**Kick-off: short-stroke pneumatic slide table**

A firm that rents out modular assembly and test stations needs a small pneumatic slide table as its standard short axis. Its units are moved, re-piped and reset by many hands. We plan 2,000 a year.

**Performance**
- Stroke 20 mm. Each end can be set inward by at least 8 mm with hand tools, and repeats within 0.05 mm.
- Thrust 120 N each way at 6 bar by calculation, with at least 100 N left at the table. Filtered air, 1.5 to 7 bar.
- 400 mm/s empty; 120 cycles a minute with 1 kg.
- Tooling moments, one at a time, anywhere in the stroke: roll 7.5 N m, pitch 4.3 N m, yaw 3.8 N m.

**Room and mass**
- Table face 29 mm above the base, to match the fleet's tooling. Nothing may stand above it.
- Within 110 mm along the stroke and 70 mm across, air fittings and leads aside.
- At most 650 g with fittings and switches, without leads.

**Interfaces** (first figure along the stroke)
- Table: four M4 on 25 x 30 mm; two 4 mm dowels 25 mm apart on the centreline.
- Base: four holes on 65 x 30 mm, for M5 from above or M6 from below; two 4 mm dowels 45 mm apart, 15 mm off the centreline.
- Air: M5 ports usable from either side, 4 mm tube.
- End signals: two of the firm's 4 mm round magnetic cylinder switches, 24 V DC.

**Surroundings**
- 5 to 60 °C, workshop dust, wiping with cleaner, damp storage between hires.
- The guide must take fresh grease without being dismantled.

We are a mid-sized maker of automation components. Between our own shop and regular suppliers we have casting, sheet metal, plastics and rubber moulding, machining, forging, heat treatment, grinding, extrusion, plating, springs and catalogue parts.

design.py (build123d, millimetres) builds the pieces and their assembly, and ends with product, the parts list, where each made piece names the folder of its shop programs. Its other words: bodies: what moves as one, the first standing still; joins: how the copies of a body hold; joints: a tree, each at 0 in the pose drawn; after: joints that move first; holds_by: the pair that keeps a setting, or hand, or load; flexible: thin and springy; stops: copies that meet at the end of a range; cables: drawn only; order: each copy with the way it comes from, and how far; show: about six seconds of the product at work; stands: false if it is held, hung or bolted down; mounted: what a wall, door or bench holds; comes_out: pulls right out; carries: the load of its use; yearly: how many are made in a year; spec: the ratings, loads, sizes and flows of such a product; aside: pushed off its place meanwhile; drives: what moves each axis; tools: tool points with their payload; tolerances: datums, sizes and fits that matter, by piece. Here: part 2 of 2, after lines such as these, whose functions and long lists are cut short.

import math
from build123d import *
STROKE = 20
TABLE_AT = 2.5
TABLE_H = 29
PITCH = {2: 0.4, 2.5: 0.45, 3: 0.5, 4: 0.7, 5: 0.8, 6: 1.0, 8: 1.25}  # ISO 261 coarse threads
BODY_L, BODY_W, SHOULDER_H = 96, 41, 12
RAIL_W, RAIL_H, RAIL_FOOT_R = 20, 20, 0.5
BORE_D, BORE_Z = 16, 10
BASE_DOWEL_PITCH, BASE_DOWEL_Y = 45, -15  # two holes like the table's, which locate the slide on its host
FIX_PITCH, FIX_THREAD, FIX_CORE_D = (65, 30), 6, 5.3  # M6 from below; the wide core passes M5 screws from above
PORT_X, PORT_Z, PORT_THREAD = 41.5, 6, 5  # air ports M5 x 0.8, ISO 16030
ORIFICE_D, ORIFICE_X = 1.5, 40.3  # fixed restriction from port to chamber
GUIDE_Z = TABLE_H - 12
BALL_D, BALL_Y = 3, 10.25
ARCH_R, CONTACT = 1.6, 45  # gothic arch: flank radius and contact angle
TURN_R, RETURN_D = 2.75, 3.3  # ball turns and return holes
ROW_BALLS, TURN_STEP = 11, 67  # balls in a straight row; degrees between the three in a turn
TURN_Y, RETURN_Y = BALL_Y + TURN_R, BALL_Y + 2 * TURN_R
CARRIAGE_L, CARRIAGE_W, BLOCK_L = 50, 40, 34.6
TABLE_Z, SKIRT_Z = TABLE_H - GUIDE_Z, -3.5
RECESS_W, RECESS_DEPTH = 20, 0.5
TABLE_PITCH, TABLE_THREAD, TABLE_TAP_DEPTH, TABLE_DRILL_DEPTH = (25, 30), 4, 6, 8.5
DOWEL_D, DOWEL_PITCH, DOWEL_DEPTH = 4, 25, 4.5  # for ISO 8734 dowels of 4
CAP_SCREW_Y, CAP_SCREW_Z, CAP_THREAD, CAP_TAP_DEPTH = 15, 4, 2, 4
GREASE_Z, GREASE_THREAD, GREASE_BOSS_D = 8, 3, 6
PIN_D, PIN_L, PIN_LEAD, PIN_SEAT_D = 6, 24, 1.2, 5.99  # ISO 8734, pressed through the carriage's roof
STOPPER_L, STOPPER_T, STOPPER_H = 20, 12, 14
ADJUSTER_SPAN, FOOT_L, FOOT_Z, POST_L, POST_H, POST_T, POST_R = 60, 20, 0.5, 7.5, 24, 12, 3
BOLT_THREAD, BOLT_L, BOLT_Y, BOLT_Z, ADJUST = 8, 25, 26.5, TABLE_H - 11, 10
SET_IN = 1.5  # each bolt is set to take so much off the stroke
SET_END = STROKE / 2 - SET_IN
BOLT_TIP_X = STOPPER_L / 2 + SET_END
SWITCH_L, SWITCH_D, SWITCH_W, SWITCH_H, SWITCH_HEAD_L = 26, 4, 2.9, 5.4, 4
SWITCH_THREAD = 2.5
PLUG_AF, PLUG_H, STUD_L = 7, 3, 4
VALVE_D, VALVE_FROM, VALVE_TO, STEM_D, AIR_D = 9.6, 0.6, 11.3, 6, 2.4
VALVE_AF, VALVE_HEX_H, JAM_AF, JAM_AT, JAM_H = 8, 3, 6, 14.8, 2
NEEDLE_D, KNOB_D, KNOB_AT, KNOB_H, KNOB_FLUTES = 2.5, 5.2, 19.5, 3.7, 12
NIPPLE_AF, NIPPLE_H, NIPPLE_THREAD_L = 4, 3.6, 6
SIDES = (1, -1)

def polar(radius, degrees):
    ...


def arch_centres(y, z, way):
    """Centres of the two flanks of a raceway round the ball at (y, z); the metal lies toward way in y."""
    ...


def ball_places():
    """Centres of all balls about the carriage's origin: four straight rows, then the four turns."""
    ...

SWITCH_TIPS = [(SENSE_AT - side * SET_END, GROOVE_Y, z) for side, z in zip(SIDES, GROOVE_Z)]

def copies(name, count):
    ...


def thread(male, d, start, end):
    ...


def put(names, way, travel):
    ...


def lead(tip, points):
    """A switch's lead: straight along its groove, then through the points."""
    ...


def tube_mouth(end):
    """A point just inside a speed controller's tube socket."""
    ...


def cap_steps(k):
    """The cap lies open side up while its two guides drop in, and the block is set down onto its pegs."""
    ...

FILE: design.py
def ball_way(place):
    """The moves from a place in a return hole or turn: round the turn to the raceway, and out through the channel."""
    x, y, _ = place
    end, side = -1 if x < -BLOCK_L / 2 else 1, math.copysign(1, y)
    start = math.degrees(math.atan2(abs(y) - TURN_Y, max(end * x - BLOCK_L / 2, 0)))
    turn = [polar(TURN_R, angle) for angle in range(90, -91, -30) if angle < start - 1 or angle == 90 == start]
    points = [place, *[(end * (BLOCK_L / 2 + out), side * (TURN_Y + aside), 0) for out, aside in turn]]
    moves = [[round(q - p, 3) for p, q in zip(a, b)] for a, b in zip(points, points[1:])]
    return [*moves, [-end * BALL_D, 0, 0], [0, -side * BALL_D, 0], [0, 0, -2 * BALL_D]]


def circuit_steps(k):
    """With both caps clamped on, the block lies on its side, this raceway facing up. The balls are fed in there and pushed round,
    the loaded row is laid into the greased raceway last, and the retainer is hooked over it before the block is turned."""
    side = SIDES[k]
    balls = [(f"Ball-{n}", place) for n, place in enumerate(ball_places(), 1) if place[1] * side > 0]
    fed = sorted(balls[ROW_BALLS:], key=lambda ball: -abs(ball[1][1]))
    return [*[{"put": [name], "path": ball_way(place)} for name, place in fed],
            *[put(name, [0, -side, 0], 5) for name, _ in balls[:ROW_BALLS]], put(f"Ball retainer-{k + 1}", [0, -side, 0], 8)]


def scraper_steps(k):
    way = [SIDES[k], 0, 0]
    return [{"group": f"scraper {k + 1}", "steps": [{"put": [f"Scraper plate-{k + 1}"]}, put(SCRAPERS[k], way, 5)]},
            put(f"@scraper {k + 1}", way, 6), put([f"Cap screw-{2 * k + 1}", f"Cap screw-{2 * k + 2}"], way, 14)]


def bore_steps(k):
    way, n = [SIDES[k], 0, 0], k + 1
    return [{"group": f"piston {n}", "steps": [{"put": [f"Piston-{n}"]}, put(f"Piston seal-{n}", way, 6)]}, put(f"@piston {n}", way, 52),
            {"group": f"cover {n}", "steps": [{"put": [f"End cover-{n}"]}, put(f"Cover seal-{n}", way, 5)]}, put(f"@cover {n}", way, 12),
            put(f"Circlip-{n}", way, 5)]


def block_dowels(n):
    return [f"Block dowel-{2 * n - 1}", f"Block dowel-{2 * n}"]


def raceway_tolerances(z, outward):
    """Each ground arch to the datums; the balls' grade takes up what is left."""
    centres = [arch_centres(side * BALL_Y, z, side * outward)[0] for side in SIDES]
    return [{"at": [0, round(y, 3), round(height, 3)], "d": 2 * ARCH_R, "position": 0.01, "ra": 0.2} for y, height in centres]


HANDS = ((1, "right", 1), (2, "left", -1))
TURN = 360 / PITCH[BOLT_THREAD]  # degrees of bolt or nut for a millimetre outward
FULL_STROKE, SHORTEST = SET_IN * TURN, (SET_IN - ADJUST) * TURN
NUT_OFF = (BOLT_TIP_X + BOLT_L - ADJUSTER_SPAN / 2) * TURN
SCRAPERS = ("Scraper-1", "Nipple scraper-1")
CONTROLLER = "one-way flow control valve M5, meter-out, swivel elbow for 4 mm tube, 10 bar"
CONTROLLER_PARTS = ("stud", "needle", "body", "elbow", "button")
SWITCH = "magnetic cylinder switch, 4 mm round, solid state, two-wire, 12 to 24 V DC 40 mA, LED, IP67"
DOWEL = {"bought": "hardened dowel pin 3 m6 x 8, steel, ISO 8734", "material": "hardened steel, 60 HRC", "finish": "ground steel", "grams": 0.44}
UPPER_LEAD = [(-33.5, -29.5, 21.5), (-38, -37.5, 18), (-42.5, -45.5, 12.5), (-50, -48, 6), (-60, -49, 2.5), (-73, -51, 1.5), (-86, -49.5, 1.5),
              (-97, -43, 2), (-102.5, -32, 4.5), (-106, -21, 8), (-101, -13, 10), (-91, -12, 9.5), (-84, -19.5, 6.5), (-81.5, -31, 6), (-76.5, -43, 4),
              (-71, -52.5, 5.5), (-67.5, -56, 14), (-68.5, -52, 23), (-74, -43, 25.5), (-82.5, -31, 20.5), (-88, -17.5, 22.5), (-92, -7.5, 19.5),
              (-96, -4, 11), (-97.5, -9.5, 3), (-95, -21, 1.5), (-91, -30, 1.5)]
LOWER_LEAD = [(-33, -30, 15.5), (-37.5, -38.5, 14), (-41, -46.5, 9), (-49, -51.5, 4.5), (-58, -54, 2), (-71, -54.5, 1.5), (-86, -53, 1.5),
              (-99.5, -45.5, 1.5), (-105.5, -33, 4), (-109, -20, 8), (-103, -9.5, 10), (-89.5, -8.5, 9.5), (-81, -18, 6), (-80.5, -30, 1.5), (-81, -43, 3.5),
              (-74.5, -54, 6), (-71, -58, 14), (-72.5, -55, 23), (-77, -47, 26), (-86, -33, 20.5), (-91.5, -19, 22), (-95.5, -8, 20), (-99.5, -4, 11.5),
              (-101, -9.5, 3), (-99, -21, 1.5), (-95, -31, 1.5)]

product = {
    "name": "Pneumatic slide table, 16 mm bore, 20 mm stroke",
    "yearly": 2000,
    "pieces": {
        "Body": {"folder": "body", "material": "stainless steel 420", "finish": "stainless steel"},
        "Carriage": {"folder": "carriage", "material": "stainless steel 420", "finish": "stainless steel"},
        "Return cap": {"folder": "return_cap", "material": "acetal (POM)", "finish": "black plastic"},
        "Return guide": {"folder": "return_guide", "material": "acetal (POM)", "finish": "black plastic"},
        "Scraper plate": {"folder": "scraper_plate", "material": "steel DC01", "finish": "blackened steel"},
        "Scraper": {"folder": "scraper", "material": "rubber NBR", "finish": "black rubber"},
        "Nipple scraper": {"folder": "nipple_scraper", "material": "rubber NBR", "finish": "black rubber"},
        "Ball retainer": {"folder": "ball_retainer", "material": "stainless spring steel 301", "finish": "stainless steel", "flexible": True},
        "Piston": {"folder": "piston", "material": "acetal (POM)", "finish": "white plastic"},
        "End cover": {"folder": "end_cover", "material": "acetal (POM)", "finish": "#e4e2d6 plastic"},
        "Stopper": {"folder": "stopper", "material": "steel C45", "finish": "nickel"},
        "Adjuster block right": {"folder": "adjuster_block_right", "material": "steel C45", "finish": "nickel"},
        "Adjuster block left": {"folder": "adjuster_block_left", "material": "steel C45", "finish": "nickel"},
        "Lock nut": {"folder": "lock_nut", "material": "free-cutting steel 11SMnPb30", "finish": "nickel"},
        "Switch rail": {"folder": "switch_rail", "material": "aluminium 6063-T6", "finish": "anodised aluminium"},
        "Magnet plate": {"folder": "magnet_plate", "material": "stainless steel 304", "finish": "stainless steel"},
        "Ball": {"bought": "BALL 3"},  # stainless, and picked to the micron for 0.0005 to 0.0035 of preload
        "Cap screw": {"bought": "precision pan head screw JCIS 10-70 M2x10, cross recess, A2", "material": "stainless steel", "finish": "stainless steel",
                      "grams": 0.3, "threads": [thread(True, CAP_THREAD, [0, 0, 0], [0, 0, -10])]},
        "Grease nipple": {"bought": "flush grease nipple M3, brass", "material": "brass", "finish": "brass", "grams": 0.6,
                          "threads": [thread(True, GREASE_THREAD, [0, 0, 0], [0, 0, -NIPPLE_THREAD_L])]},
        "Drive pin": {"bought": "hardened dowel pin 6 m6 x 24, steel, ISO 8734", "material": "hardened steel, 60 HRC", "finish": "ground steel", "grams": 5.33},
        "Piston seal": {"bought": "ORING 12x2", "material": "rubber NBR"},
        "Cover seal": {"bought": "ORING 14x1.5", "material": "rubber NBR"},
        "Circlip": {"bought": "bore circlip DIN 472 17 x 1, groove 17.8 x 1.1", "material": "spring steel", "finish": "nickel", "grams": 0.7, "flexible": True},
        # Stopper and block screws are class 12.9, tightened to 5 N m; each block is pushed outward onto its dowels meanwhile
        "Stopper screw": {"bought": "ISO4762 M4x12", "finish": "nickel"},
        "Block screw": {"bought": "ISO4762 M4x12", "finish": "nickel"},
        "Stopper dowel": DOWEL,
        "Block dowel": DOWEL,
        "Adjuster bolt": {"bought": "ISO4026 M8x25", "finish": "nickel"},
        "Magnet": {"bought": "block magnet 4 x 3 x 2, neodymium N38, magnetised through its 2 mm", "material": "neodymium", "finish": "nickel", "grams": 0.18},
        "Magnet screw": {"bought": "ISO7380 M3x6", "finish": "stainless steel"},
        "Rail screw": {"bought": "ISO4762 M3x12", "finish": "nickel"},
        "Switch": {"bought": SWITCH, "material": "PA6", "finish": "black plastic", "grams": 1},
        "Switch head": {"bought": SWITCH, "material": "brass", "finish": "nickel", "grams": 0.3,
                        "threads": [thread(False, SWITCH_THREAD, [-SWITCH_HEAD_L / 2, -2.7, 0], [-SWITCH_HEAD_L / 2, 1.4, 0])]},
        "Switch screw": {"bought": SWITCH, "material": "steel", "finish": "nickel", "grams": 0.2,
                         "threads": [thread(True, SWITCH_THREAD, [0, 0, 0], [0, 0, 1 - SWITCH_H])]},
        "Port gasket": {"bought": "sealing washer M5, 5.1 x 8.4 x 0.5, polyamide", "material": "PA6", "finish": "dark grey plastic", "grams": 0.02},
        "Blanking plug": {"bought": "blanking plug M5, slotted hexagon head 7, nickel-plated brass", "material": "brass", "finish": "nickel", "grams": 1.6,
                          "threads": [thread(True, PORT_THREAD, [0, 0, 0], [0, 0, -STUD_L])]},
        "Speed controller stud": {"bought": CONTROLLER, "material": "brass", "finish": "nickel", "grams": 4,
                                  "threads": [thread(True, PORT_THREAD, [0, 0, 0], [0, 0, -STUD_L]), thread(False, NEEDLE_D, [0, 0, VALVE_TO], [0, 0, JAM_AT])]},
        "Speed controller needle": {"bought": CONTROLLER, "material": "brass", "finish": "nickel", "grams": 1.5,
                                    "threads": [thread(True, NEEDLE_D, [0, 0, VALVE_TO - 1], [0, 0, JAM_AT])]},
        "Speed controller body": {"bought": CONTROLLER, "material": "PBT", "finish": "white plastic", "grams": 0.8},
        "Speed controller elbow": {"bought": CONTROLLER, "material": "PBT", "finish": "white plastic", "grams": 2},
        "Speed controller button": {"bought": CONTROLLER, "material": "acetal (POM)", "finish": "white plastic", "grams": 0.2},
        "Label": {"bought": "blank self-adhesive polyester label 18 x 12", "material": "PET", "finish": "#b9cfc6 plastic", "grams": 0.02},
    },
    "bodies": {
        "base": ["Body-1"],
        "table": ["Carriage-1", *copies("Ball", len(ball_places())), *copies("Return cap", 2), *copies("Return guide", 4), *copies("Ball retainer", 2),
                  *copies("Scraper plate", 2), *SCRAPERS, *copies("Cap screw", 4), "Grease nipple-1", "Drive pin-1",
                  *copies("Piston", 2), *copies("Piston seal", 2),
                  "Stopper-1", "Stopper dowel-1", *copies("Stopper screw", 2), "Magnet plate-1", "Magnet-1", *copies("Magnet screw", 2), "Label-1"],
        **{f"{hand} bolt": [f"Adjuster bolt-{n}"] for n, hand, _ in HANDS},
        **{f"{hand} nut": [f"Lock nut-{n}"] for n, hand, _ in HANDS},
    },
    "joins": [
        *[[rubber, plate, "overmould"] for rubber, plate in zip(SCRAPERS, copies("Scraper plate", 2))],
        ["Drive pin-1", "Carriage-1", "press"],  # 0.01 to 0.025 tight; full thrust bends the pin with 80 MPa
        *[[dowel, f"Adjuster block {hand}-1", "press"] for n, hand, _ in HANDS for dowel in block_dowels(n)],
        # Each elbow swivels behind a bead, and the drag of its seal keeps it where it is turned
        *[[f"Speed controller elbow-{n}", f"Speed controller body-{n}", "press"] for n in (1, 2)],
        ["Magnet-1", "Magnet plate-1", "glue"], ["Magnet-1", "Carriage-1", "glue"],
        ["Label-1", "Carriage-1", "glue"],
    ],
    "joints": [
        {"name": "stroke", "type": "slide", "on": "base", "moves": "table", "at": [TABLE_AT, 0, GUIDE_Z], "axis": [1, 0, 0],
         "range": [-STROKE / 2 - TABLE_AT, STROKE / 2 - TABLE_AT], "after": {f"{hand} adjuster": FULL_STROKE for _, hand, _ in HANDS}},
        # Each bolt takes 0 to 10 off the stroke; beyond that it screws right out
        *[{"name": f"{hand} adjuster", "type": "screw", "on": "base", "moves": f"{hand} bolt", "at": [end * ADJUSTER_SPAN / 2, BOLT_Y, BOLT_Z],
           "axis": [end, 0, 0], "pitch": PITCH[BOLT_THREAD], "range": [SHORTEST, FULL_STROKE], "after": {f"{hand} lock": -SHORTEST, "stroke": -TABLE_AT},
           "holds_by": [f"Lock nut-{n}", f"Adjuster block {hand}-1"]} for n, hand, end in HANDS],
        *[{"name": f"{hand} lock", "type": "screw", "on": f"{hand} bolt", "moves": f"{hand} nut", "at": [end * ADJUSTER_SPAN / 2, BOLT_Y, BOLT_Z],
           "axis": [end, 0, 0], "pitch": PITCH[BOLT_THREAD], "range": [0, NUT_OFF], "comes_out": True} for n, hand, end in HANDS],
    ],
    "stops": [{"joint": "stroke", "at": end * STROKE / 2 - TABLE_AT, "between": ["Stopper-1", f"Adjuster bolt-{n}"]} for n, end in enumerate(SIDES, 1)],
    # 201 mm2 of piston gives 120 N at 6 bar and 141 N at 7 bar. The speed is that of the empty table: with 1 kg on the
    # metal stops the controllers are set to 100 mm/s, which still gives 120 cycles a minute.
    "drives": [{"joint": "stroke", "by": ["Body-1", "Piston-1"], "rated": 120, "peak": 141, "speed": 400, "brake": False}],
    "tools": [{"on": "Carriage-1", "at": [TABLE_AT, 0, TABLE_H - RECESS_DEPTH], "payload_kg": 1}],
    # Air: 1.5 to 7 bar from the host's 5/2 valve, by 4 mm tube to each speed controller; the host's stop button dumps it upstream.
    # 24 V DC from the host's two inputs, 40 mA at most each: one two-core lead (2 x 0.15 mm2) to each switch. There is no brake or encoder.
    "cables": [lead(tip, points) for tip, points in zip(SWITCH_TIPS, (UPPER_LEAD, LOWER_LEAD))],
    # Screws go in with medium thread lock; adjuster bolts, switches and fittings without.
    # Bore, O-rings, raceways and scraper lips get lithium soap grease NLGI 2: the seals then drag some 12 N, of 30 N at 1.5 bar.
    "order": [
        {"put": ["Body-1"]},
        {"group": "carriage", "steps": [
            {"put": ["Carriage-1"]},
            *cap_steps(0), *cap_steps(1),
            *circuit_steps(0), *circuit_steps(1),
            *scraper_steps(0), *scraper_steps(1),
            put("Grease nipple-1", [-1, 0, 0], 8)]},
        put("@carriage", [1, 0, 0], 78),
        # Rounded end first, at mid-stroke, with the recess on an anvil that stops the pin flush: the force passes no ball
        put("Drive pin-1", [0, 0, -1], 32) | {"aside": {"Body-1": [TABLE_AT, 0, 0]}},
        *bore_steps(0), *bore_steps(1),
        put(["Port gasket-1", "Port gasket-2"], [0, 1, 0], 4), put(copies("Blanking plug", 2), [0, 1, 0], 8),
        put("Stopper dowel-1", [0, 1, 0], 6), put("Stopper-1", [0, 1, 0], 6), put(copies("Stopper screw", 2), [0, 1, 0], 20),
        *[step for n, hand, _ in HANDS for step in (
            {"group": f"{hand} block", "steps": [{"put": [f"Adjuster block {hand}-1"]}, put(block_dowels(n), [0, -1, 0], 6)]},
            put(f"@{hand} block", [0, 1, 0], 16))],
        put(copies("Block screw", 4), [0, 1, 0], 20),
        *[put(f"{name}-{n}", [end, 0, 0], 30) for n, end in enumerate(SIDES, 1) for name in ("Adjuster bolt", "Lock nut")],
        put("Magnet plate-1", [0, -1, 0], 4), put(copies("Magnet screw", 2), [0, -1, 0], 10), put("Magnet-1", [0, -1, 0], 5),
        put("Switch rail-1", [0, -1, 0], 8), put(copies("Rail screw", 2), [0, -1, 0], 18),
        *[put([f"Switch-{n}", f"Switch head-{n}", f"Switch screw-{n}"], [-1, 0, 0], 52) for n in (1, 2)],
        put(["Port gasket-3", "Port gasket-4"], [0, -1, 0], 4),
        *[put([f"Speed controller {part}-{n}" for part in CONTROLLER_PARTS], [0, -1, 0], 16) for n in (1, 2)],
        put("Label-1", [0, 0, 1], 4),
    ],
    "show": [{"move": {"stroke": end * SET_END - TABLE_AT}, "seconds": 1} for end in (1, -1, 1, -1, 1)] + [{"move": {"stroke": 0}, "seconds": 1}],
    "carries": [{"on": ["Carriage-1"], "newtons": 10}],
    "stands": False, "mounted": ["Body-1"],  # bolted to the host by its four fixing holes
    "tolerances": {
        "Body": {"general": "ISO 2768-mK", "datums": [[20, 0, 0], [0, BODY_W / 2, PORT_Z]],
                 "features": [{"at": [30, 0, BORE_Z], "d": BORE_D, "size": "H8", "ra": 0.4}, {"at": [30, 0, RAIL_H], "place": 0.02},
                              *[{"at": [x * BASE_DOWEL_PITCH / 2, BASE_DOWEL_Y, 2], "d": DOWEL_D, "size": "H7", "position": 0.03} for x in SIDES],
                              *[{"at": [x * FIX_PITCH[0] / 2, y * FIX_PITCH[1] / 2, 2], "d": FIX_THREAD, "position": 0.1} for x in SIDES for y in SIDES],
                              *raceway_tolerances(GUIDE_Z, -1)]},
        "Carriage": {"general": "ISO 2768-mK", "datums": [[0, TABLE_PITCH[1] / 2, TABLE_Z], [0, CARRIAGE_W / 2, 9]],
                     "features": [*[{"at": [x * DOWEL_PITCH / 2, 0, TABLE_Z - 2], "d": DOWEL_D, "size": "H7", "position": 0.03} for x in SIDES],
                                  {"at": [0, 0, TABLE_Z - 4], "d": PIN_SEAT_D, "size": "JS6"}, *raceway_tolerances(0, 1)]},
    },
    "spec": {
        "grams": 582,
        "size": [None, None, TABLE_H], "volts": 24, "celsius": [5, 60],
        "mates": [["Carriage-1", f"M{TABLE_THREAD}"], ["Body-1", f"M{FIX_THREAD}"], ["Body-1", f"M{PORT_THREAD}"]],
        "work": [{"drive": "stroke", "by": "fluid", "out": "stroke", "travel": STROKE, "newtons": 100, "rated": 120}],  # at 6 bar, less the seals' drag
        # Full thrust on the pin; the hardest blow on the stops, the empty table's at 400 mm/s with full thrust (1 kg at 100 mm/s
        # gives 660 N); the guide's rated roll, pitch and yaw, each as a force off centre
        "loads": [{"in": "Body-1", "bar": 7},
                  {"on": "Drive pin-1", "newtons": 141, "way": [1, 0, 0], "at": [TABLE_AT - PIN_D / 2, 0, BORE_Z]},
                  {"on": "Adjuster bolt-1", "newtons": 1160, "way": [1, 0, 0], "at": [BOLT_TIP_X, BOLT_Y, BOLT_Z]},
                  {"on": "Stopper-1", "newtons": 1160, "way": [-1, 0, 0], "at": [TABLE_AT + STOPPER_L / 2, BOLT_Y, BOLT_Z]},
                  *[{"on": "Carriage-1", "newtons": round(1000 * moment / math.hypot(x, y)), "way": way, "at": [TABLE_AT + x, y, TABLE_H]}
                    for moment, x, y, way in ((7.5, 0, TABLE_PITCH[1] / 2, [0, 0, -1]), (4.3, BLOCK_L / 2, 0, [0, 0, -1]), (3.8, BLOCK_L / 2, 0, [0, 1, 0]))]],
        "flows": [{"of": "air", "bar": 7, "in": tube_mouth(end), "out": [end * ORIFICE_X, 0, BORE_Z - BORE_D / 2 + 1], "bore": 1} for end in SIDES],
    },
}
